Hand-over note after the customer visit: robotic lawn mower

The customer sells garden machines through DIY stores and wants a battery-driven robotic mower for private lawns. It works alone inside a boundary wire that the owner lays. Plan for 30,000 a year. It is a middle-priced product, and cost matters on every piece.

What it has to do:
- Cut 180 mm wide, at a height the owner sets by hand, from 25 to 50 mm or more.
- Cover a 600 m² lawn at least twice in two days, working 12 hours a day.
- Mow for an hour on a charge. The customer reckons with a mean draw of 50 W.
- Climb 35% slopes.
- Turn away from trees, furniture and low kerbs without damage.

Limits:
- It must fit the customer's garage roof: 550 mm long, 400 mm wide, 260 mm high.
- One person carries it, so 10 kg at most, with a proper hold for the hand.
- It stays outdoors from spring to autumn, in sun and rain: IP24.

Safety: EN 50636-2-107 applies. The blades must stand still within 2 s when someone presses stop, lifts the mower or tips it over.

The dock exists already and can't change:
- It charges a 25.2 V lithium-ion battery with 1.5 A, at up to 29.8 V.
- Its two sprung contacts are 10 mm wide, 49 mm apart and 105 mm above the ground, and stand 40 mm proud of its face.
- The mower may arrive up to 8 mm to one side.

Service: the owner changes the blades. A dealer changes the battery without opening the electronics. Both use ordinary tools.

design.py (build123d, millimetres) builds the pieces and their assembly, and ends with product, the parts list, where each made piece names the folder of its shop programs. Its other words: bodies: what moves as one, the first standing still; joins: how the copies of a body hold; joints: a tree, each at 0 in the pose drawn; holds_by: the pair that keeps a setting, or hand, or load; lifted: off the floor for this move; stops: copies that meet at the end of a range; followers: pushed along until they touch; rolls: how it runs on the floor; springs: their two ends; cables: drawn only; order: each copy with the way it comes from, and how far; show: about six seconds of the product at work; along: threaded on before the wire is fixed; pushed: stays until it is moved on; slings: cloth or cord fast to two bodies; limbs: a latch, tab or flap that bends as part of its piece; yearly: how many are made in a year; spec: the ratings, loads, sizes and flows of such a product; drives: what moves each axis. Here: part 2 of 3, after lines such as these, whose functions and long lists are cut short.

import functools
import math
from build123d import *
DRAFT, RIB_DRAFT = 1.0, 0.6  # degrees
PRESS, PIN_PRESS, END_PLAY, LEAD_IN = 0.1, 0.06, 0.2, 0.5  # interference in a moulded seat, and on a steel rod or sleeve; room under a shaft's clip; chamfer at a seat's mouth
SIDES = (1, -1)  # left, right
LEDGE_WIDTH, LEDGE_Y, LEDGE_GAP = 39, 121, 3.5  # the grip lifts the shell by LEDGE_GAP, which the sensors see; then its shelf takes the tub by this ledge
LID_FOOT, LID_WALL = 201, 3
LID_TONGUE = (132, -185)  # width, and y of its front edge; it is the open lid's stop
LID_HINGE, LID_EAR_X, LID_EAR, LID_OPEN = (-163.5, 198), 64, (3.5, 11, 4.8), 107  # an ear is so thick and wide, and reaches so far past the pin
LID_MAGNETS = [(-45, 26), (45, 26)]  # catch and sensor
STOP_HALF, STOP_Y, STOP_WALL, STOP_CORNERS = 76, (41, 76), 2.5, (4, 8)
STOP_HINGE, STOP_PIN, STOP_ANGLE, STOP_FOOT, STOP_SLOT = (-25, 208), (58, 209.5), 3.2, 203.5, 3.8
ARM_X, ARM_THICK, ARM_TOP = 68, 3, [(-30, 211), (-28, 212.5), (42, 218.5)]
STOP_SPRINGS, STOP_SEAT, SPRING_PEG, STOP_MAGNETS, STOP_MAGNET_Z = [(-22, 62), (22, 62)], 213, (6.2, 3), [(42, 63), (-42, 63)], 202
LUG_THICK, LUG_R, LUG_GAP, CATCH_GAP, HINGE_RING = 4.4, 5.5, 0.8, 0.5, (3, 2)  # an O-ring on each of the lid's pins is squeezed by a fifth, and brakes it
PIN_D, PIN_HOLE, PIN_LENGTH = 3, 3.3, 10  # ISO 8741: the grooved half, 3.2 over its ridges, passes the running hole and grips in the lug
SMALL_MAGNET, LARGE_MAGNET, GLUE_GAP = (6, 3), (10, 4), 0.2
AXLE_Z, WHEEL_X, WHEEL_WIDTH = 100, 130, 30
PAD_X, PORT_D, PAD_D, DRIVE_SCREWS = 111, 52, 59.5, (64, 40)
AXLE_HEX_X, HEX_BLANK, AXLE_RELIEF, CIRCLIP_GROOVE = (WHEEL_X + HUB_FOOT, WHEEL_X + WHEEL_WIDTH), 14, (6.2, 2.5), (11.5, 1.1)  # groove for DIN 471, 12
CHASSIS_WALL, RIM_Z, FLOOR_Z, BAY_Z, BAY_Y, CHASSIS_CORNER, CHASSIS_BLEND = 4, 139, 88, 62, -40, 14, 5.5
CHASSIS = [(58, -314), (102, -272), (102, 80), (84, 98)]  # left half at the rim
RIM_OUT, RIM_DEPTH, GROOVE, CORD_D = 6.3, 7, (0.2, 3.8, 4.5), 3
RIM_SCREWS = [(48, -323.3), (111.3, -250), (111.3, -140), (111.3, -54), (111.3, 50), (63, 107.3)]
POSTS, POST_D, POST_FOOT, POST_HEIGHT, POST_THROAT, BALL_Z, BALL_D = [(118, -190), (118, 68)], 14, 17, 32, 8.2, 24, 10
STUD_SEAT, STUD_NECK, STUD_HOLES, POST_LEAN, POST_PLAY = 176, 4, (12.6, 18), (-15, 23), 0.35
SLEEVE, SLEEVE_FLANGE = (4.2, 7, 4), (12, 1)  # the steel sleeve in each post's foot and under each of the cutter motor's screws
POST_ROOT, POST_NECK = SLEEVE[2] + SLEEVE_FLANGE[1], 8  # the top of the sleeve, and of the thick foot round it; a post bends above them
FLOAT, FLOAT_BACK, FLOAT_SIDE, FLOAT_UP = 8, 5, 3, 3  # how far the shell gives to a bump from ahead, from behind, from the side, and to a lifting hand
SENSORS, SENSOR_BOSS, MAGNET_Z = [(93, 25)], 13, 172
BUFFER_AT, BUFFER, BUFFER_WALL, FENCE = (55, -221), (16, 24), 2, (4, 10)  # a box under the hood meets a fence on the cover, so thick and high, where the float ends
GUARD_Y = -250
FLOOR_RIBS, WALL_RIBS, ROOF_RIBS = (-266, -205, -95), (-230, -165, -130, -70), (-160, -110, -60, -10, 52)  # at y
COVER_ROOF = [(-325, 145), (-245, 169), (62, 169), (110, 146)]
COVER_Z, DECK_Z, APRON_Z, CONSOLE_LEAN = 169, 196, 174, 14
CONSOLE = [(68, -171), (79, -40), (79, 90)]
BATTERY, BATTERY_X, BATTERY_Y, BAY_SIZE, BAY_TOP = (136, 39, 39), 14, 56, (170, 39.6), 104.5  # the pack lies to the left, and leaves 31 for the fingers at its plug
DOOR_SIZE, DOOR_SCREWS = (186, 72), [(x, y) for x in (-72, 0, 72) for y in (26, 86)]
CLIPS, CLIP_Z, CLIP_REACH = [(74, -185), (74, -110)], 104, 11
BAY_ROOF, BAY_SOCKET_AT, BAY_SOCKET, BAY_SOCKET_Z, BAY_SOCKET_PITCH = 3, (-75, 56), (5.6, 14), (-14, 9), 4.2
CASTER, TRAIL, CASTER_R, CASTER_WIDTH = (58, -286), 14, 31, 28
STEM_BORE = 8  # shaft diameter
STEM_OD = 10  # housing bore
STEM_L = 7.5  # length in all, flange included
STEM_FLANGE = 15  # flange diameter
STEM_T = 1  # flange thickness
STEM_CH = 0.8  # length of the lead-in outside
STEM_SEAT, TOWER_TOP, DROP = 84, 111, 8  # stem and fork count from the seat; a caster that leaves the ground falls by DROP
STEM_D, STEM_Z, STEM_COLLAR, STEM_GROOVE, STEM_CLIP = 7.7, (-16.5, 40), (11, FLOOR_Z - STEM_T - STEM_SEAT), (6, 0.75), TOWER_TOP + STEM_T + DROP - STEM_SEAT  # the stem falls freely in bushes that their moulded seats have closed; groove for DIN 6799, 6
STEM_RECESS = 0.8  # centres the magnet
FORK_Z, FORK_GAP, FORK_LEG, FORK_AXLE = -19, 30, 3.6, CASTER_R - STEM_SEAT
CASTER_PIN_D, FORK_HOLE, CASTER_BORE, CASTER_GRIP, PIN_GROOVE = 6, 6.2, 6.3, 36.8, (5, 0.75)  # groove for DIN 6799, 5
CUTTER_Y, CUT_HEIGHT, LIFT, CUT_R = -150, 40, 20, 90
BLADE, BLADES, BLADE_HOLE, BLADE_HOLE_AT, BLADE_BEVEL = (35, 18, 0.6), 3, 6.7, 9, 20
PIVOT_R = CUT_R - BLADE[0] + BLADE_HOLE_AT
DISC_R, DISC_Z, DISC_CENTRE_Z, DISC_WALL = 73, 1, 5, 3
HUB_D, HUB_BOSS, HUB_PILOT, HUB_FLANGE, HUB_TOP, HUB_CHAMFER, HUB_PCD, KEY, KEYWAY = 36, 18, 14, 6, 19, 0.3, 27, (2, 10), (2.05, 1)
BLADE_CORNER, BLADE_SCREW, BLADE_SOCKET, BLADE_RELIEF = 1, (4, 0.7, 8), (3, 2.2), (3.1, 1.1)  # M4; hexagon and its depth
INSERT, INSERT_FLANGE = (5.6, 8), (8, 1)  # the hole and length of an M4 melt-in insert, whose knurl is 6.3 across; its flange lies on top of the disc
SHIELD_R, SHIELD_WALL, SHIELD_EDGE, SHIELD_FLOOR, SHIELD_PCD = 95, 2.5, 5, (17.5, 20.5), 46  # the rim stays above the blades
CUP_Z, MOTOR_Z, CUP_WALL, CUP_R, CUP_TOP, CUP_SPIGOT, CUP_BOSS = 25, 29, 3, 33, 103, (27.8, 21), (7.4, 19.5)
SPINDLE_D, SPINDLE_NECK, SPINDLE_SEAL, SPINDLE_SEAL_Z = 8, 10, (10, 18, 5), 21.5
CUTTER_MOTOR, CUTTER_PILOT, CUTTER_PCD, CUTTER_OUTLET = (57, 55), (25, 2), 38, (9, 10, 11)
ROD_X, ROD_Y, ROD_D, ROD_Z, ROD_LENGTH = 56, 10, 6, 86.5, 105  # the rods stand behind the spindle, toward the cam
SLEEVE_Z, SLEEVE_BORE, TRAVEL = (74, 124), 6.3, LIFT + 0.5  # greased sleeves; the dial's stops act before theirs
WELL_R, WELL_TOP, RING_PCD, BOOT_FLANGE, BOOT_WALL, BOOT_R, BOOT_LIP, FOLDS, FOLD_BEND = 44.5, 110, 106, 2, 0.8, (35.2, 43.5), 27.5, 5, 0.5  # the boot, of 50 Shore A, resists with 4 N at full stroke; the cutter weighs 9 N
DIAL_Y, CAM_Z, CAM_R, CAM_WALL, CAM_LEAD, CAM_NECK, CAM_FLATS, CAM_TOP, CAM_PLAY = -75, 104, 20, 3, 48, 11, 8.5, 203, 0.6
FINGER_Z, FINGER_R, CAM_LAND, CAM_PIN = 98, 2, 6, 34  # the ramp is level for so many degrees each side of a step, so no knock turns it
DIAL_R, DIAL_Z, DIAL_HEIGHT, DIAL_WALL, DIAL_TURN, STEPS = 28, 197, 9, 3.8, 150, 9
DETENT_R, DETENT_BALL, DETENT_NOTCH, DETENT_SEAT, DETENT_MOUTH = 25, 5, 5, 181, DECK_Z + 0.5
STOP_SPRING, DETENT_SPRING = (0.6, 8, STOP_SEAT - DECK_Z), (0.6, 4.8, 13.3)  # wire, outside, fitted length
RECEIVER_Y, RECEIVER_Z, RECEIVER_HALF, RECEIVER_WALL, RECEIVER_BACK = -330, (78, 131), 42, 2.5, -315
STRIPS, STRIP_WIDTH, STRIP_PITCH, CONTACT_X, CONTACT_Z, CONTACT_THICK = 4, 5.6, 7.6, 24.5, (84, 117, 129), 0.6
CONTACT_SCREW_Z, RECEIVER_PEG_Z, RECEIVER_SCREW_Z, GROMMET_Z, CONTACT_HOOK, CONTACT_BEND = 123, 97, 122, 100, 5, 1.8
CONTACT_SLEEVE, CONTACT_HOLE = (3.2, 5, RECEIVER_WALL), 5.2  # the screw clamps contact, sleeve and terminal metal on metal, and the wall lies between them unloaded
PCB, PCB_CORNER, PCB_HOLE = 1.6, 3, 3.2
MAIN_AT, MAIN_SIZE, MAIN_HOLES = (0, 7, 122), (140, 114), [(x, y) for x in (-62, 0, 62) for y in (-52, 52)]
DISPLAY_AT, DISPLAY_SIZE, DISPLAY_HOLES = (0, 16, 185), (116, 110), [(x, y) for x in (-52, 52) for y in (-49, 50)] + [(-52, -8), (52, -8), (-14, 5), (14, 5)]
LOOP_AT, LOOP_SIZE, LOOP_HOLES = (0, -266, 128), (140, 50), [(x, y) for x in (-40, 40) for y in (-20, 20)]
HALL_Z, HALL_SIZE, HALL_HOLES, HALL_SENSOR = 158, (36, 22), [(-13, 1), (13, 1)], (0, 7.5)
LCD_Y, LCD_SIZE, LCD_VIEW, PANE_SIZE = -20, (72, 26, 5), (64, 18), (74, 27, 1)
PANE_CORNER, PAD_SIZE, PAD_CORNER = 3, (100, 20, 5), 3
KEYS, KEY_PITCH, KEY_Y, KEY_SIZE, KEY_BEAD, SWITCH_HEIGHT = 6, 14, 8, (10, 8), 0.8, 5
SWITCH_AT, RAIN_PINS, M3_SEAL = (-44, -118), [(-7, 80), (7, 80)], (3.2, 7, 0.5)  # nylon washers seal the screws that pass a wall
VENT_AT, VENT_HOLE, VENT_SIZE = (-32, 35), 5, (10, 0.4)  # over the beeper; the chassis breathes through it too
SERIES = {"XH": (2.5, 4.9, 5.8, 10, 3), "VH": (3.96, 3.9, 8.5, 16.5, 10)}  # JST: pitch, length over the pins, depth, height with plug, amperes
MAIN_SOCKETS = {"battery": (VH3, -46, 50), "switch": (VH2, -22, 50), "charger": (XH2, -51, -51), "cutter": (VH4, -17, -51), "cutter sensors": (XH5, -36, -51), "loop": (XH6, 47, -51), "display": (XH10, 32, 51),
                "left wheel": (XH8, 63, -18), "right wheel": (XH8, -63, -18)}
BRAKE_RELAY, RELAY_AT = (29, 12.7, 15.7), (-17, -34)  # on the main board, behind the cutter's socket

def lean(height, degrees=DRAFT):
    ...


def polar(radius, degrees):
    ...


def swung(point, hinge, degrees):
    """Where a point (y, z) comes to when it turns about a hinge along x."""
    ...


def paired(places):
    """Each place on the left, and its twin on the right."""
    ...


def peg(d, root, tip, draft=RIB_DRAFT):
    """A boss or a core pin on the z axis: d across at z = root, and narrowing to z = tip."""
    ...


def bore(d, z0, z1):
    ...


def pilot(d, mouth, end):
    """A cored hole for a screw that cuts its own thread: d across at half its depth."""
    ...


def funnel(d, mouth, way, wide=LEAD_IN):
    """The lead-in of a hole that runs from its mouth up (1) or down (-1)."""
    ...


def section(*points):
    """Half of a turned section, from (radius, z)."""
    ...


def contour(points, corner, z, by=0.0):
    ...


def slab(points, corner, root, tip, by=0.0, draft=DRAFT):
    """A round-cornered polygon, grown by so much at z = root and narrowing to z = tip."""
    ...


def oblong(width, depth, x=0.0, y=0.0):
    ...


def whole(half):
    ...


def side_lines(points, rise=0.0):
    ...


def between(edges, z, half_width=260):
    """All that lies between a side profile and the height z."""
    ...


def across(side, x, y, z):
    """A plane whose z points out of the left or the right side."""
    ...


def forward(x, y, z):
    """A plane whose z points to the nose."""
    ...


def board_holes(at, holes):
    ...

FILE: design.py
def tub_body(wall):
    with BuildPart() as body:
        add(slab(whole(CHASSIS), CHASSIS_CORNER, RIM_Z + wall, BAY_Z + wall, lean(wall) - wall))
        add(between(side_lines([(-340, FLOOR_Z + wall), (BAY_Y + wall - 1, FLOOR_Z + wall), (BAY_Y + wall, BAY_Z - 1)]), 50), mode=Mode.SUBTRACT)
        floor = body.faces().filter_by(Axis.Z).sort_by(Axis.Z)[1].edges().sort_by(Axis.Y)
        fillet(floor[:-1], CHASSIS_BLEND - wall)
        fillet(body.edges().group_by(Axis.Z)[0], CHASSIS_BLEND - wall)
    return body.part


def ear(place, d, root, tip, reach=9):
    """A tab from the chassis' rim out to a boss."""
    x, y = place
    inward = Vector(-math.copysign(1, x), 0) if abs(x) > CHASSIS[1][0] else Vector(0, -math.copysign(1, y))
    return Plane((x, y, 0), inward, (0, 0, 1)) * slab(oblong(reach + d / 2, d, reach / 2 - d / 4), 0.3 * d, root, tip)


def drive_port(side):
    """The opening for a wheel drive, and the pilot holes for its screws."""
    at = across(side, 0, 0, AXLE_Z)
    return [at * peg(PORT_D, PAD_X, PAD_X - 15), *(at * Pos(y, z) * pilot(3, PAD_X, PAD_X - 10) for y, z in oblong(*DRIVE_SCREWS))]


def receiver_holes():
    """The tub's holes behind the charging receiver."""
    seat = RECEIVER_Y + RECEIVER_WALL + 4
    return [*(forward(0, seat, z) * pilot(2.7, 0, -11.2) for z in (RECEIVER_PEG_Z, RECEIVER_SCREW_Z)), *(forward(side * CONTACT_X, CHASSIS[0][1], GROMMET_Z) * bore(6, 2, -6) for side in SIDES)]


def rod_places():
    return paired([(ROD_X, CUTTER_Y + ROD_Y)])


def tub_ribs():
    """Ribs on the floor and up the side walls."""
    floor, inner = FLOOR_Z + CHASSIS_WALL, CHASSIS[1][0] - CHASSIS_WALL
    on_floor = [*(oblong(2 * inner, 2.6, 0, y) for y in FLOOR_RIBS), oblong(2 * inner, 2.6, 0, CUTTER_Y), oblong(2 * CASTER[0], 2.6, 0, CASTER[1]), *(oblong(2.6, 100, side * 22, -239) for side in SIDES)]
    webs = [Location((x, y), math.copysign(45, x)) * slab(oblong(3, 12, 0, -11.5), 0, floor - 1, TOWER_TOP - 3, draft=RIB_DRAFT) for x, y in paired([CASTER])]  # tie the casters' towers to the wall
    return [*webs, *(slab(plan, 0, floor - 1, floor + 7) for plan in on_floor), *(slab(oblong(2.6, 72, side * 45, -1), 0, BAY_Z + 1, BAY_Z + 14) for side in SIDES),
            *(slab(oblong(8, 3, side * (inner - 2), y), 0, floor - 1, RIM_Z - 6, draft=RIB_DRAFT) for y in WALL_RIBS for side in SIDES)]


@functools.cache
def make_tub():
    w, plan, floor = CHASSIS_WALL, whole(CHASSIS), FLOOR_Z + CHASSIS_WALL
    bay, main_z = oblong(*BAY_SIZE, 0, BATTERY_Y), MAIN_AT[2]
    main, ring = board_holes(MAIN_AT, MAIN_HOLES), [(x, CUTTER_Y + y) for x, y in (polar(RING_PCD / 2, 45 + 90 * k) for k in range(4))]
    loop, rod_top, roof = board_holes(LOOP_AT, LOOP_HOLES), CUT_HEIGHT - TRAVEL + SLEEVE_Z[0], BAY_TOP + BAY_ROOF
    with BuildPart() as tub:
        add(tub_body(0))
        add(slab(plan, CHASSIS_CORNER, RIM_Z, RIM_Z - RIM_DEPTH, RIM_OUT))
        add([slab(oblong(LEDGE_WIDTH, 40, 0, LEDGE_Y - 20), 4, RIM_Z, RIM_Z - w), *(ear(place, 11, RIM_Z, RIM_Z - w) for place in paired(RIM_SCREWS))])
        with Locations(*paired([(CHASSIS[1][0] - lean(RIM_Z - floor - w) - w / 2, (GUARD_Y + BAY_Y + 8) / 2)])):
            add(slab(oblong(w, BAY_Y + 8 - GUARD_Y), 0, floor + w, BAY_Z))  # guards beside the cutter
        add([ear(place, POST_FOOT, RIM_Z, RIM_Z - w, 16) for place in paired(POSTS)])
        with Locations(*paired(RIM_SCREWS + POSTS)):
            add(peg(8.4, RIM_Z - 1, RIM_Z - 16))
        for side in SIDES:
            with Locations(across(side, 0, 0, AXLE_Z)):
                add(peg(PAD_D + 0.3, PAD_X - 12, PAD_X))
                with GridLocations(*DRIVE_SCREWS, 2, 2):
                    add(peg(8.6, PAD_X - 12, PAD_X))
        with Locations(*(forward(0, RECEIVER_Y + RECEIVER_WALL + 4, z) for z in (RECEIVER_PEG_Z, RECEIVER_SCREW_Z))):
            add(peg(7.8, -12, 0))
        add(tub_body(w), mode=Mode.SUBTRACT)
        add(slab(plan, CHASSIS_CORNER, RIM_Z, RIM_Z - GROOVE[2], GROOVE[1]) - slab(plan, CHASSIS_CORNER, RIM_Z - GROOVE[2], RIM_Z, GROOVE[0]), mode=Mode.SUBTRACT)
        # towers and bosses on the floor
        add([slab(bay, 3, BAY_Z + 1, roof, 3.6), *tub_ribs()])
        with Locations(*rod_places()):
            add(peg(12, FLOOR_Z + 1, ROD_Z - 2.5))
        with Locations((0, CUTTER_Y)):
            add(peg(2 * WELL_R + 7, floor - 1, WELL_TOP))
            with PolarLocations(WELL_R + 4, 4, 45):
                add(slab(oblong(5, 6), 0, floor - 1, WELL_TOP))
        with Locations((0, DIAL_Y)):
            add([peg(19, floor - 1, CAM_Z), peg(13.3, CAM_Z, CAM_Z + CAM_PIN, DRAFT), peg(13.3 - 2 * lean(CAM_PIN), CAM_Z + CAM_PIN, CAM_Z + CAM_PIN + 1.5, 30)])
        for places, d, root, top in ((ring, 8, floor, WELL_TOP + 0.8 * BOOT_FLANGE), (rod_places(), 12, floor, rod_top), (paired([CASTER]), 17, floor, TOWER_TOP),
                                     (loop, 8, floor, LOOP_AT[2]), (paired(CLIPS), 8, floor, CLIP_Z), (DOOR_SCREWS, 8.4, BAY_Z + w, BAY_Z + 13),
                                     (main[0::2], 8, floor, main_z), (main[1::2], 6.6, roof, main_z)):
            with Locations(*places):
                add(peg(d, root - 1, top))
        # hollows and holes
        add(slab(bay, 3, BAY_Z, BAY_TOP, 0.6), mode=Mode.SUBTRACT)
        with Locations((0, CUTTER_Y)):
            add(peg(2 * WELL_R + 0.5, FLOOR_Z, WELL_TOP), mode=Mode.SUBTRACT)
        with Locations((0, DIAL_Y)):
            add([peg(12.4, FLOOR_Z, CAM_Z - 3), peg(7.4, CAM_Z - 4, CAM_Z + CAM_PIN - 2)], mode=Mode.SUBTRACT)
        with Locations(*paired([CASTER])):
            seat, deep = STEM_OD - PRESS, STEM_L - STEM_T + 0.5
            add([bore(seat, FLOOR_Z, FLOOR_Z + deep), funnel(seat, FLOOR_Z, 1), peg(seat - 0.7, TOWER_TOP, FLOOR_Z + deep), bore(seat, TOWER_TOP - deep, TOWER_TOP), funnel(seat, TOWER_TOP, -1)], mode=Mode.SUBTRACT)
        for places, d, mouth, depth in ((paired(RIM_SCREWS + POSTS), 3, RIM_Z, -13.6), (ring, 2.7, WELL_TOP + 2, -13), (ring, 4, FLOOR_Z, 8),
                                        (loop, 2.2, LOOP_AT[2], -9), (loop, 4, FLOOR_Z, 28), (paired(CLIPS), 3, CLIP_Z, -12), (DOOR_SCREWS, 3, BAY_Z, 10.5), (main[0::2], 2.2, main_z, -9), (main[0::2], 4, FLOOR_Z, 22), (main[1::2], 2.2, main_z, -15)):
            with Locations(*places):
                add(pilot(d, mouth, mouth + depth), mode=Mode.SUBTRACT)
        with Locations(*rod_places()):
            add([bore(ROD_D - PIN_PRESS, ROD_Z, rod_top), funnel(ROD_D - PIN_PRESS, rod_top, -1)], mode=Mode.SUBTRACT)
        with Locations(BAY_SOCKET_AT):
            add(slab(oblong(*BAY_SOCKET[::-1]), 0, roof, BAY_TOP, 0.2), mode=Mode.SUBTRACT)
        add([*drive_port(1), *drive_port(-1), *receiver_holes()], mode=Mode.SUBTRACT)
    return tub.part


def cord(path, d):
    with BuildPart() as seal:
        sweep(Face(Wire.make_circle(d / 2, Plane(path @ 0, z_dir=path % 0))), path)
    return seal.part


def make_rim_seal():
    return cord(contour(whole(CHASSIS), CHASSIS_CORNER, RIM_Z - GROOVE[2] + CORD_D / 2, (GROOVE[0] + GROOVE[1]) / 2), CORD_D)


def make_door_seal():
    return cord(contour(oblong(*BAY_SIZE, 0, BATTERY_Y), 3, BAY_Z - 0.5, 3), 2)


def make_battery_door():
    bay, under = oblong(*BAY_SIZE, 0, BATTERY_Y), BAY_Z - CHASSIS_WALL
    with BuildPart() as door:
        add(slab(oblong(*DOOR_SIZE, 0, BATTERY_Y), 16, BAY_Z, under))
        add(slab(bay, 3, BAY_Z, BAY_Z - 1.5, 4.3) - slab(bay, 3, BAY_Z - 1.5, BAY_Z, 1.7), mode=Mode.SUBTRACT)
        with Locations(*((BATTERY_X + x, y) for x, y in paired([(BATTERY[0] / 2 + 1.5, BATTERY_Y)]))):
            add(slab(oblong(2.2, 24), 0, BAY_Z, BAY_Z + 8))  # they locate the pack
        with Locations(*DOOR_SCREWS):
            add(peg(4.4, under, BAY_Z), mode=Mode.SUBTRACT)
    return door.part


def make_battery():
    with BuildPart() as pack:
        Box(*BATTERY, align=(Align.CENTER, Align.CENTER, Align.MIN))
        fillet(pack.edges().filter_by(Axis.X), 9)  # over the 18650 cells
    return pack.part


def make_battery_socket():
    """With the pack's plug in it from below; a flange and two sprung wings hold it in the bay's roof."""
    (depth, width), (foot, top) = BAY_SOCKET, BAY_SOCKET_Z
    with BuildPart() as socket:
        add([slab(oblong(depth, width), 0, foot / 2, top, draft=0), slab(oblong(depth - 1, width - 1), 0, foot, foot / 2, draft=0), slab(oblong(depth + 1.4, width + 4), 0, -1.5, 0, draft=0)])
        with BuildSketch(Plane.YZ):
            for side in SIDES:
                Polygon(*[(side * width / 2, BAY_ROOF + 0.05), (side * (width / 2 + 0.8), BAY_ROOF + 0.05), (side * width / 2, top - 1)][::side], align=None)
        extrude(amount=1.5, both=True)
    return socket.part


def make_battery_pad():
    with BuildPart() as pad:
        with BuildSketch():
            RectangleRounded(*PAD_SIZE[:2], PAD_CORNER)
        extrude(amount=PAD_SIZE[2])
    return pad.part


# ---------------------------------------------------------------- cover and controls
def console_front(z):
    """The y of the console's sloping front, on which the open lid's tongue lands."""
    y, at = swung((LID_TONGUE[1], LID_FOOT), LID_HINGE, LID_OPEN)
    return y + lean(z - at, CONSOLE_LEAN)


def cover_body(wall):
    with BuildPart() as console:
        add(slab(whole(CONSOLE), 8, DECK_Z - wall, 145, -wall, -DRAFT))
        add(between(side_lines([(-200, APRON_Z - wall), *((console_front(z - wall) + wall, z - wall) for z in (APRON_Z, DECK_Z + 1))]), 210), mode=Mode.SUBTRACT)
    with BuildPart() as body:
        add(slab(whole(CHASSIS), CHASSIS_CORNER, RIM_Z - wall, COVER_Z + 5, -wall + lean(wall)))
        add(between(side_lines(COVER_ROOF, -wall), 210), mode=Mode.SUBTRACT)
        fillet(body.edges().filter_by(lambda edge: edge.bounding_box().min.Z > RIM_Z + 0.1), CHASSIS_BLEND - wall)
        add(console.part)
    return body.part


def hinge_lugs():
    """(x of the outer face, y, z, thickness of what rides on the pin) of the lugs for the lid, for the stop bar's arms and for its slots."""
    return [(LID_EAR_X - LUG_GAP, *LID_HINGE, LID_EAR[0]), (ARM_X - LUG_GAP, *STOP_HINGE, ARM_THICK), (STOP_HALF - STOP_WALL - LUG_GAP, *STOP_PIN, STOP_WALL)]


def hinge_ring_seat():
    """Its diameter, and its depth in the lug's face."""
    return HINGE_RING[0] + 2 * HINGE_RING[1] + 0.5, 0.8 * HINGE_RING[1] - LUG_GAP


def lug(side, x, y, z):
    """It stands on the deck; ahead of the deck it is a bracket on the console's front, and the lid's nose swings through below it."""
    bracket = y < console_front(DECK_Z)
    foot = [(console_front(z - 13) + 1, z - 13), (y + 18, DECK_Z - 1)] if bracket else [(y + s * (LUG_R + 2), DECK_Z - 0.5) for s in SIDES]
    with BuildPart() as part:
        with BuildSketch(Plane.YZ.offset(side * x)):
            with BuildLine() as line:
                CenterArc((y, z), LUG_R, 0, 360)
                Line(*foot)
            make_hull(line.edges())
        extrude(amount=2 * LUG_THICK, both=True)
        add(slab(oblong(LUG_THICK, 50, side * (x - LUG_THICK / 2), y), 0, APRON_Z, 220, lean(z - APRON_Z, RIB_DRAFT), RIB_DRAFT), mode=Mode.INTERSECT)
    return part.part


def hall_places():
    """Each board lies along the cover's side, with its sensor under a magnet of the shell."""
    return [Location((x, y, HALL_Z), -math.copysign(90, x)) * Pos(-Vector(HALL_SENSOR)) for x, y in paired(SENSORS)]


def fence(side):
    """Three walls round a buffer, open to the outside so that rain runs off; two buttresses back the one that takes a bump."""
    (x, y), (wide, long), (thick, high) = BUFFER_AT, BUFFER, FENCE
    front, rear, inner = y - long / 2 - FLOAT_BACK, y + long / 2 + FLOAT, x - wide / 2 - FLOAT_SIDE
    walls = [oblong(wide + 12, thick, side * (inner + wide / 2 + 2), at) for at in (front - thick / 2, rear + thick / 2)] + [oblong(thick, rear - front + 2, side * (inner - thick / 2), (front + rear) / 2)]
    buttresses = [slab(oblong(2.8, 14, side * (x + s * 6), rear + 8), 0, COVER_Z - 0.5, COVER_Z + high - 2, draft=RIB_DRAFT) for s in SIDES]
    return [*(slab(plan, 0, COVER_Z - 0.5, COVER_Z + high, lean(MAGNET_Z - COVER_Z, RIB_DRAFT), RIB_DRAFT) for plan in walls), *buttresses]


def catch_seat():
    return DECK_Z + 2 - CATCH_GAP - SMALL_MAGNET[1]


def key_places():
    return [(KEY_PITCH * (k - (KEYS - 1) / 2), KEY_Y) for k in range(KEYS)]


def keypad_plan():
    return oblong(KEYS * KEY_PITCH + 6, KEY_SIZE[1] + 10, 0, KEY_Y)


def dial_steps():
    return [2 * DIAL_TURN * k / (STEPS - 1) - DIAL_TURN - 90 for k in range(STEPS)]


@functools.cache
def make_cover():
    w, plan, under = CHASSIS_WALL, whole(CHASSIS), DECK_Z - CHASSIS_WALL
    display, hall = board_holes(DISPLAY_AT, DISPLAY_HOLES), [tuple((at * Pos(hole)).position)[:2] for at in hall_places() for hole in HALL_HOLES]
    rod_foot, tongue = CUT_HEIGHT + TRAVEL + SLEEVE_Z[1], RIM_Z - GROOVE[2] + 0.78 * CORD_D
    with BuildPart() as cover:
        add(cover_body(0))
        add(slab(plan, CHASSIS_CORNER, RIM_Z, RIM_Z + w, RIM_OUT))
        add([ear(place, 11, RIM_Z, RIM_Z + w) for place in paired(RIM_SCREWS)])
        add(cover_body(w), mode=Mode.SUBTRACT)
        add(slab(plan, CHASSIS_CORNER, RIM_Z, tongue, GROOVE[1] - 0.6) - slab(plan, CHASSIS_CORNER, tongue, RIM_Z, GROOVE[0] + 0.6))
        # on top: fences that limit the shell's float, hinge lugs, spring pins, the lid's rests, the detent's collar, the dial's stops
        add([*fence(1), *fence(-1), *(lug(side, x, y, z) for x, y, z, _ in hinge_lugs() for side in SIDES)])
        with Locations(*STOP_SPRINGS):
            _, top = swung((STOP_SPRINGS[0][1] + SPRING_PEG[0] / 2, STOP_SEAT - SPRING_PEG[1]), STOP_HINGE, -STOP_ANGLE)
            add(peg(SPRING_PEG[0], DECK_Z, top) - peg(2.4, top, DECK_Z))
        with Locations(*LID_MAGNETS):
            add(peg(10, DECK_Z, DECK_Z + 2) - peg(SMALL_MAGNET[0] + GLUE_GAP, DECK_Z + 2, DECK_Z))
        with Locations((0, DIAL_Y - DETENT_R)):
            add(peg(9, DECK_Z, DETENT_MOUTH))
        with Locations((0, DIAL_Y)):
            for side in SIDES:
                with Locations(Rotation(0, 0, side * DIAL_TURN - 90)):
                    add(slab(oblong(8, 3.2, 18, side * 2.9), 0, DECK_Z, DECK_Z + 6))
            with Locations(*(Rotation(0, 0, a) for a in dial_steps())):
                add(slab(oblong(5, 1.2, DIAL_R + 4.5), 0, DECK_Z, DECK_Z - 0.5), mode=Mode.SUBTRACT)  # ticks of the height scale
        # underneath
        add(slab(keypad_plan(), 4, under, under - 3, 2.1) - slab(keypad_plan(), 4, under - 3, under, 0.1))
        for y in ROOF_RIBS:
            add([slab(oblong(22, 2.6, side * 89, y), 0, COVER_Z - 1, COVER_Z - 12) for side in SIDES])
        add([*(slab(oblong(2 * 99, 2.6, 0, y), 0, COVER_Z - 1, COVER_Z - 11) for y in (-243, -198)), *(slab(oblong(2.6, 45, x, -220.5), 0, COVER_Z - 1, COVER_Z - 11) for x in (-22, 22))])
        for places, d, root, foot in ((display, 6.4, under, DISPLAY_AT[2] + PCB), (hall, 6.4, COVER_Z - w, HALL_Z + PCB), (rod_places(), 12.5, under, rod_foot), ([(0, DIAL_Y)], 20, under, under - 6),
                                      ([(0, DIAL_Y - DETENT_R)], 10, under, DETENT_SEAT - 2.5)):
            with Locations(*places):
                add(peg(d, root + 1, foot))
        for places, d, mouth, depth in ((display, 2.2, DISPLAY_AT[2] + PCB, 7.2), (hall, 2.2, HALL_Z + PCB, 7.2), (rod_places(), ROD_D + 0.25, rod_foot, under - rod_foot), ([(0, DIAL_Y)], CAM_NECK + 3.35, under - 6, 6),
                                        ([(0, DIAL_Y)], CAM_NECK + 0.3, under, w), ([(0, DIAL_Y - DETENT_R)], DETENT_BALL + 0.3, DETENT_MOUTH, DETENT_SEAT - DETENT_MOUTH), (paired(RIM_SCREWS), 4.4, RIM_Z, w), (RAIN_PINS, 3.4, under, w), ([VENT_AT], VENT_HOLE, under, w)):
            with Locations(*places):
                add(pilot(d, mouth, mouth + depth), mode=Mode.SUBTRACT)
        add([Pos(SWITCH_AT) * bore(20, under, DECK_Z), Pos(SWITCH_AT) * bore(27, under, DECK_Z - 2.5), Pos(LID_MAGNETS[0]) * peg(SMALL_MAGNET[0] + GLUE_GAP, DECK_Z + 2, catch_seat())], mode=Mode.SUBTRACT)
        with Locations(*rod_places()):
            add(peg(ROD_D + 2.6, rod_foot, rod_foot + 2, 35), mode=Mode.SUBTRACT)  # leads the rod in
        with Locations((0, DIAL_Y)):
            add([funnel(CAM_NECK + 3.35, under - 6, 1, 0.65), funnel(CAM_NECK + 0.3, under, 1, 0.4)], mode=Mode.SUBTRACT)  # lead the cam's O-ring and neck in
        add([slab(oblong(*LCD_VIEW, 0, LCD_Y), 1, DECK_Z, under - 1), slab(oblong(*PANE_SIZE[:2], 0, LCD_Y), PANE_CORNER, DECK_Z, DECK_Z - PANE_SIZE[2], 0.25)], mode=Mode.SUBTRACT)
        with Locations(*key_places()):
            add(slab(oblong(*KEY_SIZE), 2, DECK_Z, under - 1, 0.4), mode=Mode.SUBTRACT)
        add([across(side, x, y, z) * bore(PIN_D, -LUG_THICK - 1, 1) for x, y, z, _ in hinge_lugs() for side in SIDES], mode=Mode.SUBTRACT)
        with Locations(*(across(side, *hinge_lugs()[0][:3]) for side in SIDES)):
            wide, deep = hinge_ring_seat()
            add(bore(wide, -deep, 1), mode=Mode.SUBTRACT)
    return cover.part


def make_pane():
    with BuildPart() as pane:
        with BuildSketch():
            RectangleRounded(*PANE_SIZE[:2], PANE_CORNER)
        extrude(amount=PANE_SIZE[2])
    return pane.part


def make_keypad():
    """Drawn unsqueezed: the board presses its bead on the deck, the rim gives 0.5, and 0.3 is left over each switch."""
    board, under, plan = DISPLAY_AT[2] + PCB, DECK_Z - CHASSIS_WALL, keypad_plan()
    with BuildPart() as pad:
        add(slab(plan, 4, board, under))
        add(slab(plan, 4, board, under - 1, -2), mode=Mode.SUBTRACT)
        add(slab(plan, 4, under, under + KEY_BEAD, -0.4, 15) - slab(plan, 4, under + KEY_BEAD, under, -1.4, 15))
        with Locations(*key_places()):
            add(slab(oblong(*KEY_SIZE), 2, under, DECK_Z + 2))
            add(peg(4.5, under - 1, board + SWITCH_HEIGHT + KEY_BEAD), mode=Mode.SUBTRACT)
    return pad.part


def make_lcd():
    with BuildPart() as lcd:
        Box(*LCD_SIZE, align=(Align.CENTER, Align.CENTER, Align.MIN))
        with Locations((0, 0, LCD_SIZE[2])):
            Box(*LCD_VIEW, 0.8, mode=Mode.SUBTRACT)
    return lcd.part


def make_switch_body():
    with BuildPart() as body:
        add([bore(23, 0, 2), bore(19.7, -14, 0)])
        fillet(body.edges().group_by(Axis.Z)[-1], 1)
        with BuildSketch(Plane.XZ):
            for s in SIDES:
                Polygon(*[(s * 8.85, -0.8), (s * 10, -0.8), (s * 10, -2.5), (s * 10.75, -2.9), (s * 9.65, -13), (s * 8.85, -13)][::-s], align=None)
        extrude(amount=1, both=True)  # sprung wings
        Sphere(8.5, mode=Mode.SUBTRACT)
        with GridLocations(0, 7, 1, 2):
            with Locations((0, 0, -17.5)):
                Box(4.8, 0.8, 9)
    return body.part


def make_switch_rocker():
    with BuildPart() as rocker:
        with Locations(Rotation(10, 0, 0)):
            Sphere(8.3)
            with Locations((0, 0, -8)):
                Box(17, 17, 8, mode=Mode.SUBTRACT)
            for side, align in ((1, Align.MIN), (-1, Align.MAX)):
                with Locations(Location((0, 0, 1.8), (side * 10, 0, 0))):
                    Box(25, 25, 17, align=(Align.CENTER, align, Align.MIN), mode=Mode.SUBTRACT)
    return rocker.part


# ---------------------------------------------------------------- charging receiver; its z points to the nose
def strip_places():
    return [STRIP_PITCH * (k - (STRIPS - 1) / 2) for k in range(STRIPS)]


def make_receiver():
    w, depth, (foot, top) = RECEIVER_WALL, RECEIVER_BACK - RECEIVER_Y, RECEIVER_Z
    plan = oblong(2 * RECEIVER_HALF, top - foot, 0, (foot + top) / 2)
    with BuildPart() as block:
        add(slab(plan, 4, -depth, 0))
        add(slab(plan, 4, -depth, -w, -w), mode=Mode.SUBTRACT)
        with Locations((0, RECEIVER_PEG_Z)):
            add(peg(11.6, -w, -w - 8) - peg(7.9, -w - 8, -w - 4) - peg(6.6, -w - 5, -w))
        with Locations((0, RECEIVER_SCREW_Z)):
            add(peg(13.8, -1, -w - 4))
            add([peg(7.6, 0, -4), bore(3.9, -4, -w - 4)], mode=Mode.SUBTRACT)
        for side in SIDES:
            with Locations((side * CONTACT_X, 0)):
                with Locations(*((x + STRIP_PITCH / 2, (CONTACT_Z[0] + CONTACT_Z[1]) / 2 - 1) for x in strip_places()[:-1])):
                    add(slab(oblong(STRIP_PITCH - STRIP_WIDTH - 0.5, CONTACT_Z[1] - CONTACT_Z[0] - 2), 0, 0, 0.5))
                with Locations(*((x, CONTACT_Z[0] + 1.1) for x in strip_places())):
                    add(slab(oblong(STRIP_WIDTH + 0.4, 2.6), 0, 0, -w), mode=Mode.SUBTRACT)
                with Locations((0, CONTACT_SCREW_Z)):
                    add(bore(CONTACT_HOLE, -w, 0), mode=Mode.SUBTRACT)
    return block.part


def make_contact():
    (foot, root, top), t = CONTACT_Z, CONTACT_THICK
    with BuildPart() as contact:
        with BuildSketch():
            with Locations((0, (root + top) / 2)):
                Rectangle((STRIPS - 1) * STRIP_PITCH + STRIP_WIDTH, top - root)
            with Locations((0, CONTACT_SCREW_Z)):
                Circle(1.6, mode=Mode.SUBTRACT)
        extrude(amount=t)
        with BuildSketch(*(Plane.YZ.offset(x) for x in strip_places())):
            with BuildLine():
                FilletPolyline((root, 0), (foot + t, 0), (foot + t, -CONTACT_HOOK), radius=CONTACT_BEND)
                FilletPolyline((root, t), (foot, t), (foot, -CONTACT_HOOK), radius=CONTACT_BEND + t)
                Line((root, 0), (root, t))
                Line((foot + t, -CONTACT_HOOK), (foot, -CONTACT_HOOK))
            make_face()
        extrude(amount=STRIP_WIDTH / 2, both=True)
    return contact.part


# ---------------------------------------------------------------- casters
def make_caster_fork():
    half, top = FORK_GAP / 2, FORK_Z + 3.5
    with BuildPart() as fork:
        add(slab(oblong(FORK_GAP + 2 * FORK_LEG, 30, 0, 5), 1, FORK_Z, top))
        add(peg(15, top - 1, 0))
        with PolarLocations(0, 2):
            add(Solid.make_loft([contour(oblong(11, 2.4, 11.5), 0, top), contour(oblong(1.5, 2, 6.5), 0, -2)], ruled=True))
        for side in SIDES:
            x = side * (half + FORK_LEG / 2)
            add(Solid.make_loft([contour(oblong(FORK_LEG, 30, x, 5), 1, FORK_Z), contour(oblong(FORK_LEG - 0.8, 15, x, TRAIL - 2), 1, FORK_AXLE - 1), contour(oblong(FORK_LEG - 1, 7, x, TRAIL), 1, FORK_AXLE - 7)], ruled=True))
        add(make_caster_stem(), mode=Mode.SUBTRACT)
        with Locations(across(1, 0, TRAIL, FORK_AXLE)):
            add(bore(FORK_HOLE, -25, 25), mode=Mode.SUBTRACT)
    return fork.part


def make_caster_wheel():
    half, hub, r = CASTER_WIDTH / 2, FORK_GAP / 2, CASTER_BORE / 2
    with BuildPart() as wheel:
        with BuildSketch(Plane.XZ):
            with BuildLine():
                side = [(CASTER_R - 1.5, half), (CASTER_R - 3.4, half), (CASTER_R - 3.6, 1.4), (r + 3, 1.4), (r + 2.8, hub), (r + 0.15, hub)]
                Polyline(*side, (r, 0), *((x, -z) for x, z in side[::-1]))
                ThreePointArc((CASTER_R - 1.5, -half), (CASTER_R, 0), (CASTER_R - 1.5, half))
            make_face()
        revolve(axis=Axis.Z)
    return wheel.part


def stem_blank():
    r, (foot, top), (collar, high), recess = STEM_D / 2, STEM_Z, STEM_COLLAR, (SMALL_MAGNET[0] + GLUE_GAP) / 2
    return [(0, foot), (r - 0.5, foot), (r, foot + 0.5), (r, 0), (collar / 2, 0), (collar / 2, high), (r, high), (r, top - 0.4), (r - 0.3, top), (recess + 0.1, top), (recess, top - STEM_RECESS), (0, top - STEM_RECESS)]


def make_caster_stem():
    with BuildPart() as stem:
        revolve(section(*stem_blank()), Axis.Z)
        with Locations((0, 0, STEM_CLIP)):
            add(make_ring(STEM_GROOVE[0], STEM_COLLAR[0], STEM_GROOVE[1]), mode=Mode.SUBTRACT)
    return stem.part


def caster_pin_blank():
    r, tip = CASTER_PIN_D / 2, -CASTER_GRIP - 3
    return [(0, tip), (r - 0.5, tip), (r, tip + 0.5), (r, 0), (5, 0), (5, 1.6), (4.6, 2), (0, 2)]

def make_caster_pin():
    with BuildPart() as pin:
        revolve(section(*caster_pin_blank()), Axis.Z)
        with Locations((0, 0, -CASTER_GRIP)):
            add(make_ring(PIN_GROOVE[0], 2 * CASTER_PIN_D, -PIN_GROOVE[1]), mode=Mode.SUBTRACT)
    return pin.part


# ---------------------------------------------------------------- cutter
def make_blade():
    length, width, thick = BLADE
    bevel = thick / math.tan(math.radians(BLADE_BEVEL))
    with BuildPart() as blade:
        with BuildSketch():
            with Locations((length / 2 - BLADE_HOLE_AT, 0)):
                RectangleRounded(length, width, BLADE_CORNER)
            Circle(BLADE_HOLE / 2, mode=Mode.SUBTRACT)
        extrude(amount=thick)
        with BuildSketch(Plane.YZ):
            for side in SIDES:
                Polygon(*[(side * width / 2, 0), (side * width / 2, thick), (side * (width / 2 - bevel), thick)][::side], align=None)
        extrude(amount=length, both=True, mode=Mode.SUBTRACT)
    return blade.part


def blade_screw_head():
    """The shoulder that the blade swings on, and the head under it."""
    shoulder = BLADE_HOLE / 2 - 0.15
    return [(shoulder, DISC_Z), (shoulder, 0), (5.2, 0), (5.5, -0.3), (5.5, -1.2), (4, -2.8), (0, -2.8)]


def make_blade_screw():
    (d, _, tip), head = BLADE_SCREW, blade_screw_head()
    neck, run_out = BLADE_RELIEF[0] / 2, DISC_Z + BLADE_RELIEF[1]
    with BuildPart() as screw:
        revolve(section((0, tip), (d / 2 - 0.4, tip), (d / 2, tip - 0.4), (d / 2, run_out), (neck, run_out), (neck, DISC_Z), *head), Axis.Z)
        with BuildSketch(Plane.XY.offset(head[-1][1])):
            RegularPolygon(BLADE_SOCKET[0] / 2, 6, major_radius=False)
        extrude(amount=BLADE_SOCKET[1], mode=Mode.SUBTRACT)
    return screw.part


def make_disc():
    w, z, centre = DISC_WALL, DISC_Z, DISC_CENTRE_Z
    with BuildPart() as disc:
        revolve(section((HUB_PILOT / 2 + 0.1, centre), (21, centre), (29, z), (DISC_R, z), (DISC_R - 0.1, z + 6), (DISC_R - 2.3, z + 6), (DISC_R - 2.5, z + w), (29.7, z + w), (21.7, centre + w), (HUB_PILOT / 2 + 0.1, centre + w)), Axis.Z)
        with PolarLocations(0, 2 * BLADES):
            add(slab(oblong(48, 2.2, 47.5), 0, z + w, z + 5.8))
        with PolarLocations(PIVOT_R, BLADES):
            add(peg(12.6, z + 1, z + INSERT[1]))
            add([bore(INSERT[0], z, z + INSERT[1]), funnel(INSERT[0], z + INSERT[1], -1, 0.4)], mode=Mode.SUBTRACT)
        with PolarLocations(HUB_PCD / 2, BLADES, 60):
            add(bore(4.5, centre, centre + w), mode=Mode.SUBTRACT)
    return disc.part


def make_cutter_hub():
    foot, seat, r = DISC_CENTRE_Z, DISC_CENTRE_Z + DISC_WALL, SPINDLE_D / 2
    with BuildPart() as hub:
        revolve(section((r, foot), (HUB_PILOT / 2 - 0.4, foot), (HUB_PILOT / 2, foot + 0.4), (HUB_PILOT / 2, seat), (HUB_D / 2, seat), (HUB_D / 2, seat + HUB_FLANGE), (HUB_BOSS / 2, seat + HUB_FLANGE), (HUB_BOSS / 2, HUB_TOP - 0.5),
                        (HUB_BOSS / 2 - 0.5, HUB_TOP), (r + HUB_CHAMFER, HUB_TOP), (r, HUB_TOP - HUB_CHAMFER)), Axis.Z)
        with Locations((r, 0, HUB_TOP / 2)):
            Box(2 * KEYWAY[1], KEYWAY[0], 2 * HUB_TOP, mode=Mode.SUBTRACT)  # keyway, DIN 6885 D10
        with PolarLocations(HUB_PCD / 2, BLADES, 60):
            add(bore(4, seat, seat + HUB_FLANGE), mode=Mode.SUBTRACT)  # M4
    return hub.part


def make_shield():
    """It is centred by the cup's spigot and clocked by its four bosses; a narrow bead presses the bellows' lip."""
    w, seat, pilot_r, (under, floor) = SHIELD_WALL, CUP_Z - BOOT_FLANGE, CUP_SPIGOT[0] + 0.1, SHIELD_FLOOR
    bead = [(r, seat + rise * BOOT_FLANGE) for r, rise in ((29.8, 0), (30.2, 0.2), (31.2, 0.2), (31.6, 0))]
    with BuildPart() as shield:
        revolve(section((12.5, floor), (pilot_r, floor), (pilot_r + 0.05, seat), *bead, (38, seat), (SHIELD_R - 6, 14), (SHIELD_R - 0.2, 9), (SHIELD_R, SHIELD_EDGE), (SHIELD_R - w, SHIELD_EDGE), (SHIELD_R - w - 0.2, 8), (SHIELD_R - 7, 14 - w),
                        (37.7, seat - w), (pilot_r + w + 0.5, seat - w), (pilot_r + w - 1, under), (12.4, under)), Axis.Z)
        with PolarLocations(SHIELD_PCD / 2, 4):
            add([peg(CUP_BOSS[0] + 0.6, floor, CUP_BOSS[1], 10), bore(3.9, under, floor)], mode=Mode.SUBTRACT)
    return shield.part


def make_motor_cup():
    w, flange, high = CUP_WALL, CUP_TOP - CUP_WALL, CUP_TOP - CUP_Z
    r = CUP_R + lean(high)
    with BuildPart() as cup:
        add([peg(2 * r, CUP_TOP, CUP_Z, DRAFT), peg(2 * r + 6, CUP_TOP, flange), slab(whole([(24, -26), (ROD_X, ROD_Y - 5), (ROD_X, ROD_Y + 5), (20, 30)]), 0, CUP_TOP, flange)])
        with Locations(*paired([(ROD_X, ROD_Y)])):
            add([peg(12, CUP_TOP, z) for z in SLEEVE_Z])
        with Locations(*paired([(ROD_X - 14, ROD_Y)])):
            add(slab(oblong(21, 2.4), 0, CUP_TOP, CUP_TOP + 7))
        # the finger that rides on the height cam
        reach = DIAL_Y - CUTTER_Y - CAM_R + 4
        add(slab(oblong(2 * FINGER_R, reach - r + 2, 0, (reach + r - 2) / 2), 0, CUP_TOP, CUP_TOP + 6))
        with BuildSketch(Plane.XZ.offset(2 - r)):
            with BuildLine():
                Polyline((-FINGER_R, FINGER_Z), (-FINGER_R - 0.06, CUP_TOP), (FINGER_R + 0.06, CUP_TOP), (FINGER_R, FINGER_Z))
                ThreePointArc((FINGER_R, FINGER_Z), (0, FINGER_Z - FINGER_R), (-FINGER_R, FINGER_Z))
            make_face()
        extrude(amount=r - 2 - reach)
        add(peg(2 * (r - w), CUP_TOP, MOTOR_Z, DRAFT), mode=Mode.SUBTRACT)
        with Locations(*((-CUP_R + 2.8, side * (CUTTER_OUTLET[1] / 2 + 1.3)) for side in SIDES)):
            add(slab(oblong(4, 3.2), 0, MOTOR_Z, MOTOR_Z + CUTTER_MOTOR[1], draft=RIB_DRAFT))  # the motor's lead outlet goes between them, and clocks it
        # under the floor: the spigot for bellows and shield, the shield's bosses, and the seal's seat with a lip that keeps it from creeping out
        (spigot, tip), (boss, end), seal, lip, recess = CUP_SPIGOT, CUP_BOSS, (SPINDLE_SEAL[1] - PRESS) / 2, SPINDLE_SEAL_Z - 1.5, MOTOR_Z - CUTTER_PILOT[1] - 0.2
        revolve(section((spigot - 2.4, CUP_Z), (spigot - 2.3, tip), (spigot - 0.7, tip), (spigot - 0.05, tip + 0.7), (spigot, CUP_Z)), Axis.Z)
        add(peg(2 * seal + 6, CUP_Z, lip, DRAFT))
        with PolarLocations(SHIELD_PCD / 2, 4):
            add(peg(boss, CUP_Z, end))
            add(pilot(2.7, end, end + 8.1), mode=Mode.SUBTRACT)
        add([bore(CUTTER_PILOT[0] + 0.15, recess, MOTOR_Z), funnel(CUTTER_PILOT[0] + 0.15, MOTOR_Z, -1), bore(2 * seal, SPINDLE_SEAL_Z, recess), funnel(2 * seal, recess, -1, 0.4), peg(2 * seal - 4, SPINDLE_SEAL_Z, lip)], mode=Mode.SUBTRACT)
        with PolarLocations(CUTTER_PCD / 2, 4, 45):
            add([bore(SLEEVE[1] - PIN_PRESS, CUP_Z, MOTOR_Z), funnel(SLEEVE[1] - PIN_PRESS, CUP_Z, 1, 0.3)], mode=Mode.SUBTRACT)
        with Locations(*paired([(ROD_X, ROD_Y)])):
            add([bore(SLEEVE_BORE, *SLEEVE_Z), funnel(SLEEVE_BORE, SLEEVE_Z[0], 1, 1)], mode=Mode.SUBTRACT)
    return cup.part


def make_cutter_motor():
    d, length = CUTTER_MOTOR
    with BuildPart() as motor:
        revolve(section((SPINDLE_NECK / 2 + 0.05, -CUTTER_PILOT[1]), (CUTTER_PILOT[0] / 2, -CUTTER_PILOT[1]), (CUTTER_PILOT[0] / 2, 0), (d / 2, 0), (d / 2, 10), (d / 2 - 0.5, 10), (d / 2 - 0.5, length - 16), (d / 2, length - 16), (d / 2, length - 2),
                        (d / 2 - 2, length), (0, length), (0, length - 8), (SPINDLE_NECK / 2 + 0.05, length - 8)), Axis.Z)
        with Locations((3 - d / 2, 0, length - 2.5)):
            Box(*CUTTER_OUTLET)
        with PolarLocations(CUTTER_PCD / 2, 4, 45):
            add(bore(4, 0, 8), mode=Mode.SUBTRACT)  # M4
    return motor.part


def key_seat():
    return Plane((SPINDLE_D / 2 - 1.2, 0, (DISC_CENTRE_Z + HUB_TOP) / 2), (0, 0, 1), (1, 0, 0))


def make_spindle():
    with BuildPart() as spindle:
        r, neck, foot, top = SPINDLE_D / 2, SPINDLE_NECK / 2, DISC_CENTRE_Z + 0.5, MOTOR_Z + CUTTER_MOTOR[1] - 8
        revolve(section((0, foot), (r - 0.6, foot), (r, foot + 1), (r, HUB_TOP), (neck - 0.35, HUB_TOP), (neck, HUB_TOP + 1.5), (neck, top), (0, top)), Axis.Z)  # the tapers lead hub and seal on
        add(bore(4, DISC_CENTRE_Z, DISC_CENTRE_Z + 13), mode=Mode.SUBTRACT)  # M4
        with BuildSketch(key_seat()):
            SlotOverall(*KEY[::-1])
        extrude(amount=KEY[0], mode=Mode.SUBTRACT)
    return spindle.part


def make_key():
    with BuildPart() as key:
        with BuildSketch():
            SlotOverall(*KEY[::-1])
        extrude(amount=KEY[0])
        chamfer(key.edges().group_by(Axis.Z)[0] + key.edges().group_by(Axis.Z)[-1], 0.2)
    return key.part


def bellows_body(wall):
    """The room inside the folds, or with a wall all that their outer face holds."""
    (inner, outer), foot, top = BOOT_R, CUT_HEIGHT + CUP_Z, WELL_TOP + BOOT_FLANGE
    half_pitch = (WELL_TOP - foot - 3) / (2 * FOLDS)
    grow, bottom = wall * math.hypot(outer - inner, half_pitch) / half_pitch, foot - BOOT_FLANGE * (wall > 0)
    folds = [(BOOT_R[k % 2] + grow, foot + 1 + k * half_pitch) for k in range(2 * FOLDS + 1)]
    face = section((0, bottom), (inner + grow, bottom), *folds, (inner + grow, top), (0, top))
    for corners, radius in ((folds[1::2], FOLD_BEND + wall), (folds[2:-1:2], FOLD_BEND + BOOT_WALL - wall)):
        face = face.fillet_2d(radius, [face.vertices().sort_by_distance((r, 0, z))[0] for r, z in corners])
    return Solid.revolve(face, 360, Axis.Z)


def make_bellows(wall=BOOT_WALL):
    with BuildPart() as bellows:
        add([bellows_body(wall), bore(2 * WELL_R + 6, WELL_TOP, WELL_TOP + BOOT_FLANGE)])
        add([bellows_body(0), bore(2 * BOOT_LIP, CUT_HEIGHT, WELL_TOP)], mode=Mode.SUBTRACT)
    return bellows.part


def make_clamp_ring():
    with BuildPart() as ring:
        add(peg(2 * WELL_R + 8, 0, 3))
        with PolarLocations(RING_PCD / 2, 4, 45):
            add(slab(oblong(14, 10, -2), 4, 0, 3))
            add(bore(3.9, 0, 3), mode=Mode.SUBTRACT)
        add(peg(2 * BOOT_R[0] + 4, 3, 0), mode=Mode.SUBTRACT)
    return ring.part


def make_height_cam():
    """The ramp under the cup's finger, which lies at -y, rises by CAM_LEAD a turn, from one level land to the next."""
    base, shoulder = CAM_Z + 3, DECK_Z - CHASSIS_WALL - 6 - CAM_PLAY
    wires = []
    for step in dial_steps():
        top = CUT_HEIGHT + FINGER_Z - FINGER_R + CAM_LEAD * (step + 90) / 360
        for way in (-1, 1):
            end = way * (step + 90) == DIAL_TURN
            skew = way * end * lean(top - CAM_Z)
            wires.append(Rotation(0, 0, step + way * (15 if end else CAM_LAND)) * Wire.make_polygon([(CAM_R - 5, skew, CAM_Z + 1), (CAM_R + 5, skew, CAM_Z + 1), (CAM_R + 5, 0, top), (CAM_R - 5, 0, top)]))
    with BuildPart() as cam:
        add(peg(2 * CAM_R + CAM_WALL + 0.6, CAM_Z, 165) - peg(2 * CAM_R - CAM_WALL + 0.6, 165, CAM_Z))
        add(Solid.make_loft(wires, ruled=True), mode=Mode.INTERSECT)
        add([peg(2 * CAM_R + CAM_WALL + 2, CAM_Z, base), peg(19.4, CAM_Z, shoulder, DRAFT), peg(CAM_NECK + 3, shoulder, shoulder + 3.6), peg(CAM_NECK + 0.1, shoulder, CAM_TOP)])
        flat = CAM_FLATS / 2
        with BuildSketch(Plane.XZ):
            for side in SIDES:
                Polygon(*[(side * x, z) for x, z in ((flat + 0.06, DIAL_Z), (flat + 2, DIAL_Z - 1.5), (flat + 2, CAM_TOP), (flat, CAM_TOP))][::side], align=None)
        extrude(amount=CAM_NECK, both=True, mode=Mode.SUBTRACT)
        chamfer(cam.edges().group_by(Axis.Z)[-1], 0.6)
        add([peg(13.6, CAM_Z, shoulder - 3, DRAFT), peg(5, shoulder - 4, DECK_Z - 6), pilot(2.7, CAM_TOP, DECK_Z - 4)], mode=Mode.SUBTRACT)
    return cam.part


def make_dial():
    top, socket = DIAL_HEIGHT, CAM_TOP - DIAL_Z
    with BuildPart() as dial:
        add(peg(2 * DIAL_R, 0, top, 2))
        chamfer(dial.edges().sort_by(Axis.Z)[-1], 1)
        add(peg(2 * (DIAL_R - DIAL_WALL), 0, top - 2.5, 2), mode=Mode.SUBTRACT)
        add([peg(16, top - 1, 0), slab(oblong(2.6, 19, 0, -16), 0, top - 1, 0.5)])  # hub, and the rib that meets the stops
        with PolarLocations(0, 3, -90):
            add(slab(oblong(20, 3.4, 16), 1.2, top, top + 6, draft=2))  # grips; the front one points at the scale
        add(slab([(-2.5, 0.5 - DIAL_R), (0, -1.5 - DIAL_R), (2.5, 0.5 - DIAL_R)], 0, 0, top - 2))
        add(peg(CAM_NECK, 0, socket) & slab(oblong(CAM_FLATS + 0.25, 14), 0, 0, socket, draft=RIB_DRAFT), mode=Mode.SUBTRACT)
        add(bore(3.9, socket, top), mode=Mode.SUBTRACT)
        with Locations(*(Rotation(0, 0, a) for a in dial_steps())):
            add(Solid.extrude(Face(Wire.make_polygon([(DETENT_R - 3, y, z) for y, z in ((-DETENT_NOTCH / 2, 0), (DETENT_NOTCH / 2, 0), (0, DETENT_NOTCH / 2))])), (5, 0, 0)), mode=Mode.SUBTRACT)
    return dial.part


def make_post():
    """The ball snaps into a long socket: it rests at the bottom, and rises by FLOAT_UP before the throat catches it. The sleeve's flange holds the foot down on the tub."""
    r, foot, throat, socket, root = POST_D / 2, POST_FOOT / 2, POST_THROAT / 2, BALL_D / 2 + POST_PLAY, POST_ROOT
    low, high, rise = BALL_Z + POST_PLAY, BALL_Z + FLOAT_UP - POST_PLAY, math.sqrt(socket**2 - throat**2)
    with BuildPart() as post:
        with BuildSketch(Plane.XZ):
            with BuildLine():
                RadiusArc((throat, low - rise), (socket, low), -socket)
                Line((socket, low), (socket, high))
                RadiusArc((socket, high), (throat, high + rise), -socket)
                Polyline((throat, high + rise), (socket, POST_HEIGHT), (r - 0.4, POST_HEIGHT), (r - 0.1, POST_NECK), (foot - 0.1, root + 1), (foot, 0), (SLEEVE[1] / 2, 0), (SLEEVE[1] / 2, root), (throat + 0.1, root), (throat, low - rise))
            make_face()
        revolve(axis=Axis.Z)
        add(make_sleeve(), mode=Mode.SUBTRACT)
    return post.part


# ---------------------------------------------------------------- boards
def board(size, holes):
    with BuildPart() as bare:
        with BuildSketch():
            RectangleRounded(*size, PCB_CORNER)
            with Locations(*holes):
                Circle(PCB_HOLE / 2, mode=Mode.SUBTRACT)
        extrude(amount=PCB)
    return bare.part


def make_main_board():
    with BuildPart() as main:
        add(board(MAIN_SIZE, MAIN_HOLES))
        for (series, ways), x, y in (MAIN_SOCKETS["battery"], MAIN_SOCKETS["switch"], MAIN_SOCKETS["cutter"]):
            with Locations((x, y, PCB)), GridLocations(SERIES[series][0], 0, ways, 1):
                Hole(1.7 / 2)  # for the heavy pins of the JST VH headers
    return main.part


def make_brake_relay():
    with BuildPart() as relay:
        Box(*BRAKE_RELAY, align=(Align.CENTER, Align.CENTER, Align.MIN))
        chamfer(relay.edges().group_by(Axis.Z)[-1], 0.5)
    return relay.part


def make_display_board():
    return board(DISPLAY_SIZE, DISPLAY_HOLES)


def make_loop_board():
    return board(LOOP_SIZE, LOOP_HOLES)


def make_hall_board():
    return board(HALL_SIZE, HALL_HOLES)


def make_stop_spring():
    wire, outside, length = STOP_SPRING
    return make_ring(outside - 2 * wire, outside, length)


def make_detent_spring():
    wire, outside, length = DETENT_SPRING
    return make_ring(outside - 2 * wire, outside, length)


# ---------------------------------------------------------------- standard parts
def make_socket(series, ways):
    """A header with its keyed plug in it."""
    pitch, ends, depth, height, _ = SERIES[series]
    width = (ways - 1) * pitch
    with BuildPart() as socket:
        add([slab(oblong(width + ends, depth), 0, 0, 0.7 * height, draft=0), slab(oblong(width + ends - 1.7, depth - 1.7), 0, 0.7 * height, height, draft=0)])
        with Locations(*paired([(width / 2 + 0.5, 0.3 - depth / 2)])):
            add(slab(oblong(1, 1), 0, 3, 0.7 * height, draft=0), mode=Mode.SUBTRACT)
    return socket.part


def make_screw(d, length, head, high, point):
    """A pan head screw with a cross recess."""
    with BuildPart() as screw:
        revolve(section((0, high), (0.33 * head, high), (head / 2, 0.5 * high), (head / 2, 0), (d / 2, 0), (d / 2, point - length), (max(d / 2 - point / 2, 0.1 * d), -length), (0, -length)), Axis.Z)
        with Locations((0, 0, high)):
            with PolarLocations(0, 2, 0, 180):
                Box(0.55 * head, 0.12 * head, 1.2 * high, mode=Mode.SUBTRACT)
    return screw.part


def make_tapping_screw(d, length):
    return make_screw(d, length, round(1.9 * d, 1), round(0.83 * d, 1), 0.8 * d)


def make_machine_screw(d, length):
    return make_screw(d, length, {3: 5.6, 4: 8}[d], {3: 2.4, 4: 3.1}[d], 0.12 * d)


def make_nut(d, flats, high, collar=0.0):
    with BuildPart() as nut:
        with BuildSketch():
            RegularPolygon(flats / 2, 6, major_radius=False)
        extrude(amount=high)
        if collar:
            add(peg(flats - 0.8, high, high + collar, 20))
        add(bore(d, 0, high + collar), mode=Mode.SUBTRACT)
    return nut.part


def make_ring(inside, outside, high):
    """A washer, a groove, or the envelope of a coil spring."""
    with BuildPart() as ring:
        revolve(section((inside / 2, 0), (outside / 2, 0), (outside / 2, high), (inside / 2, high)), Axis.Z)
    return ring.part


def make_flanged(inside, outside, long, flange, thick):
    """A sleeve or insert that stands on its small end."""
    with BuildPart() as bush:
        revolve(section((inside / 2, 0), (outside / 2, 0), (outside / 2, long), (flange / 2, long), (flange / 2, long + thick), (inside / 2, long + thick)), Axis.Z)
    return bush.part


def make_stem_bush():
    with BuildPart() as bush:
        with Locations((0, 0, STEM_T - STEM_L)):
            Cylinder(STEM_OD / 2, STEM_L, align=(Align.CENTER, Align.CENTER, Align.MIN))
        chamfer(bush.edges().filter_by(GeomType.CIRCLE).sort_by(Axis.Z)[0], STEM_CH, STEM_CH * math.tan(math.radians(30)), reference=bush.faces().filter_by(GeomType.CYLINDER)[0])
        Cylinder(STEM_FLANGE / 2, STEM_T, align=(Align.CENTER, Align.CENTER, Align.MIN))
        Cylinder(STEM_BORE / 2, 3 * STEM_L, mode=Mode.SUBTRACT)
        rims = bush.edges().filter_by(GeomType.CIRCLE)
        chamfer(rims.group_by(Axis.Z)[-1].sort_by(SortBy.RADIUS)[0], 0.3 * STEM_T)
        fillet(rims.group_by(Axis.Z)[-1].sort_by(SortBy.RADIUS)[-1], 0.2 * STEM_T)
    return bush.part


def make_sleeve():
    return make_flanged(*SLEEVE, *SLEEVE_FLANGE)


def make_rod(d, length, edge):
    """A guide rod, a pin, a disc magnet or a membrane."""
    with BuildPart() as rod:
        add(bore(d, 0, length))
        chamfer(rod.edges().filter_by(GeomType.CIRCLE), edge)
    return rod.part


def make_bearing(size):
    """The inner ring, and the outer ring with balls and seals."""
    d, outside, width = size
    race, lip = d + 0.32 * (outside - d), outside - 0.3 * (outside - d)
    with BuildPart() as outer:
        revolve(section((race / 2 + 0.3, 0.3), (lip / 2, 0.3), (lip / 2, 0), (outside / 2, 0), (outside / 2, width), (lip / 2, width), (lip / 2, width - 0.3), (race / 2 + 0.3, width - 0.3)), Axis.Z)
    return make_ring(d, race, width), outer.part


def make_shaft_seal(d, outside, width):
    r, h = d / 2, (outside - d) / 2
    case = [(0.93, 0), (1, 0.1), (1, 0.9), (0.93, 1), (0.76, 1), (0.72, 0.95), (0.72, 0.28)]
    lip = [(0.3, 0.28), (0.25, 0.42), (0.3, 0.56), (0.3, 0.76), (0.36, 0.8), (0.36, 0.88), (0.3, 0.95), (0.23, 0.95), (0, 0.72), (0.205, 0.28), (0.22, 0)]
    with BuildPart() as seal:
        revolve(section(*[(r + a * h, b * width) for a, b in case], *[(r + a * width, b * width) for a, b in lip]), Axis.Z)
    return seal.part


def make_o_ring(inside, cord_d):
    with BuildPart() as ring:
        Torus((inside + cord_d) / 2, cord_d / 2)
    return ring.part


def make_circlip():
    """DIN 471, 12 x 1, sprung into its groove."""
    groove = CIRCLIP_GROOVE[0] / 2
    with BuildPart() as ring:
        with BuildSketch():
            with Locations((0, 0.36)):
                Circle(groove + 1.44)
            with Locations(*paired([(3.35, -8)])):
                Rectangle(3.4, 9)
            Circle(groove + 3.3, mode=Mode.INTERSECT)
            Circle(groove, mode=Mode.SUBTRACT)
            Rectangle(3.3, 13, align=(Align.CENTER, Align.MAX), mode=Mode.SUBTRACT)
            with Locations(*paired([(3.35, -6.5)])):
                Circle(0.85, mode=Mode.SUBTRACT)
        extrude(amount=1)
    return ring.part


def make_e_clip(groove, outside):
    with BuildPart() as clip:
        with BuildSketch():
            Circle(outside / 2)
            Circle(groove / 2, mode=Mode.SUBTRACT)
            with Locations((outside / 2, 0)):
                Rectangle(outside, 0.83 * groove, mode=Mode.SUBTRACT)
        extrude(amount=0.7)
    return clip.part


def make_ball(d):
    with BuildPart() as ball:
        Sphere(d / 2)
    return ball.part


def make_ball_stud():
    """Its origin is the ball's centre."""
    seat = STUD_SEAT - RIM_Z - BALL_Z
    with BuildPart() as stud:
        Sphere(BALL_D / 2)
        add([bore(STUD_NECK, 0, seat - 2.5), bore(5, seat, seat + 9), peg(5, seat + 9, seat + 12, 30)])
        with BuildSketch(Plane.XY.offset(seat)):
            RegularPolygon(5, 6, major_radius=False)
        extrude(amount=-2.5)
    return stud.part
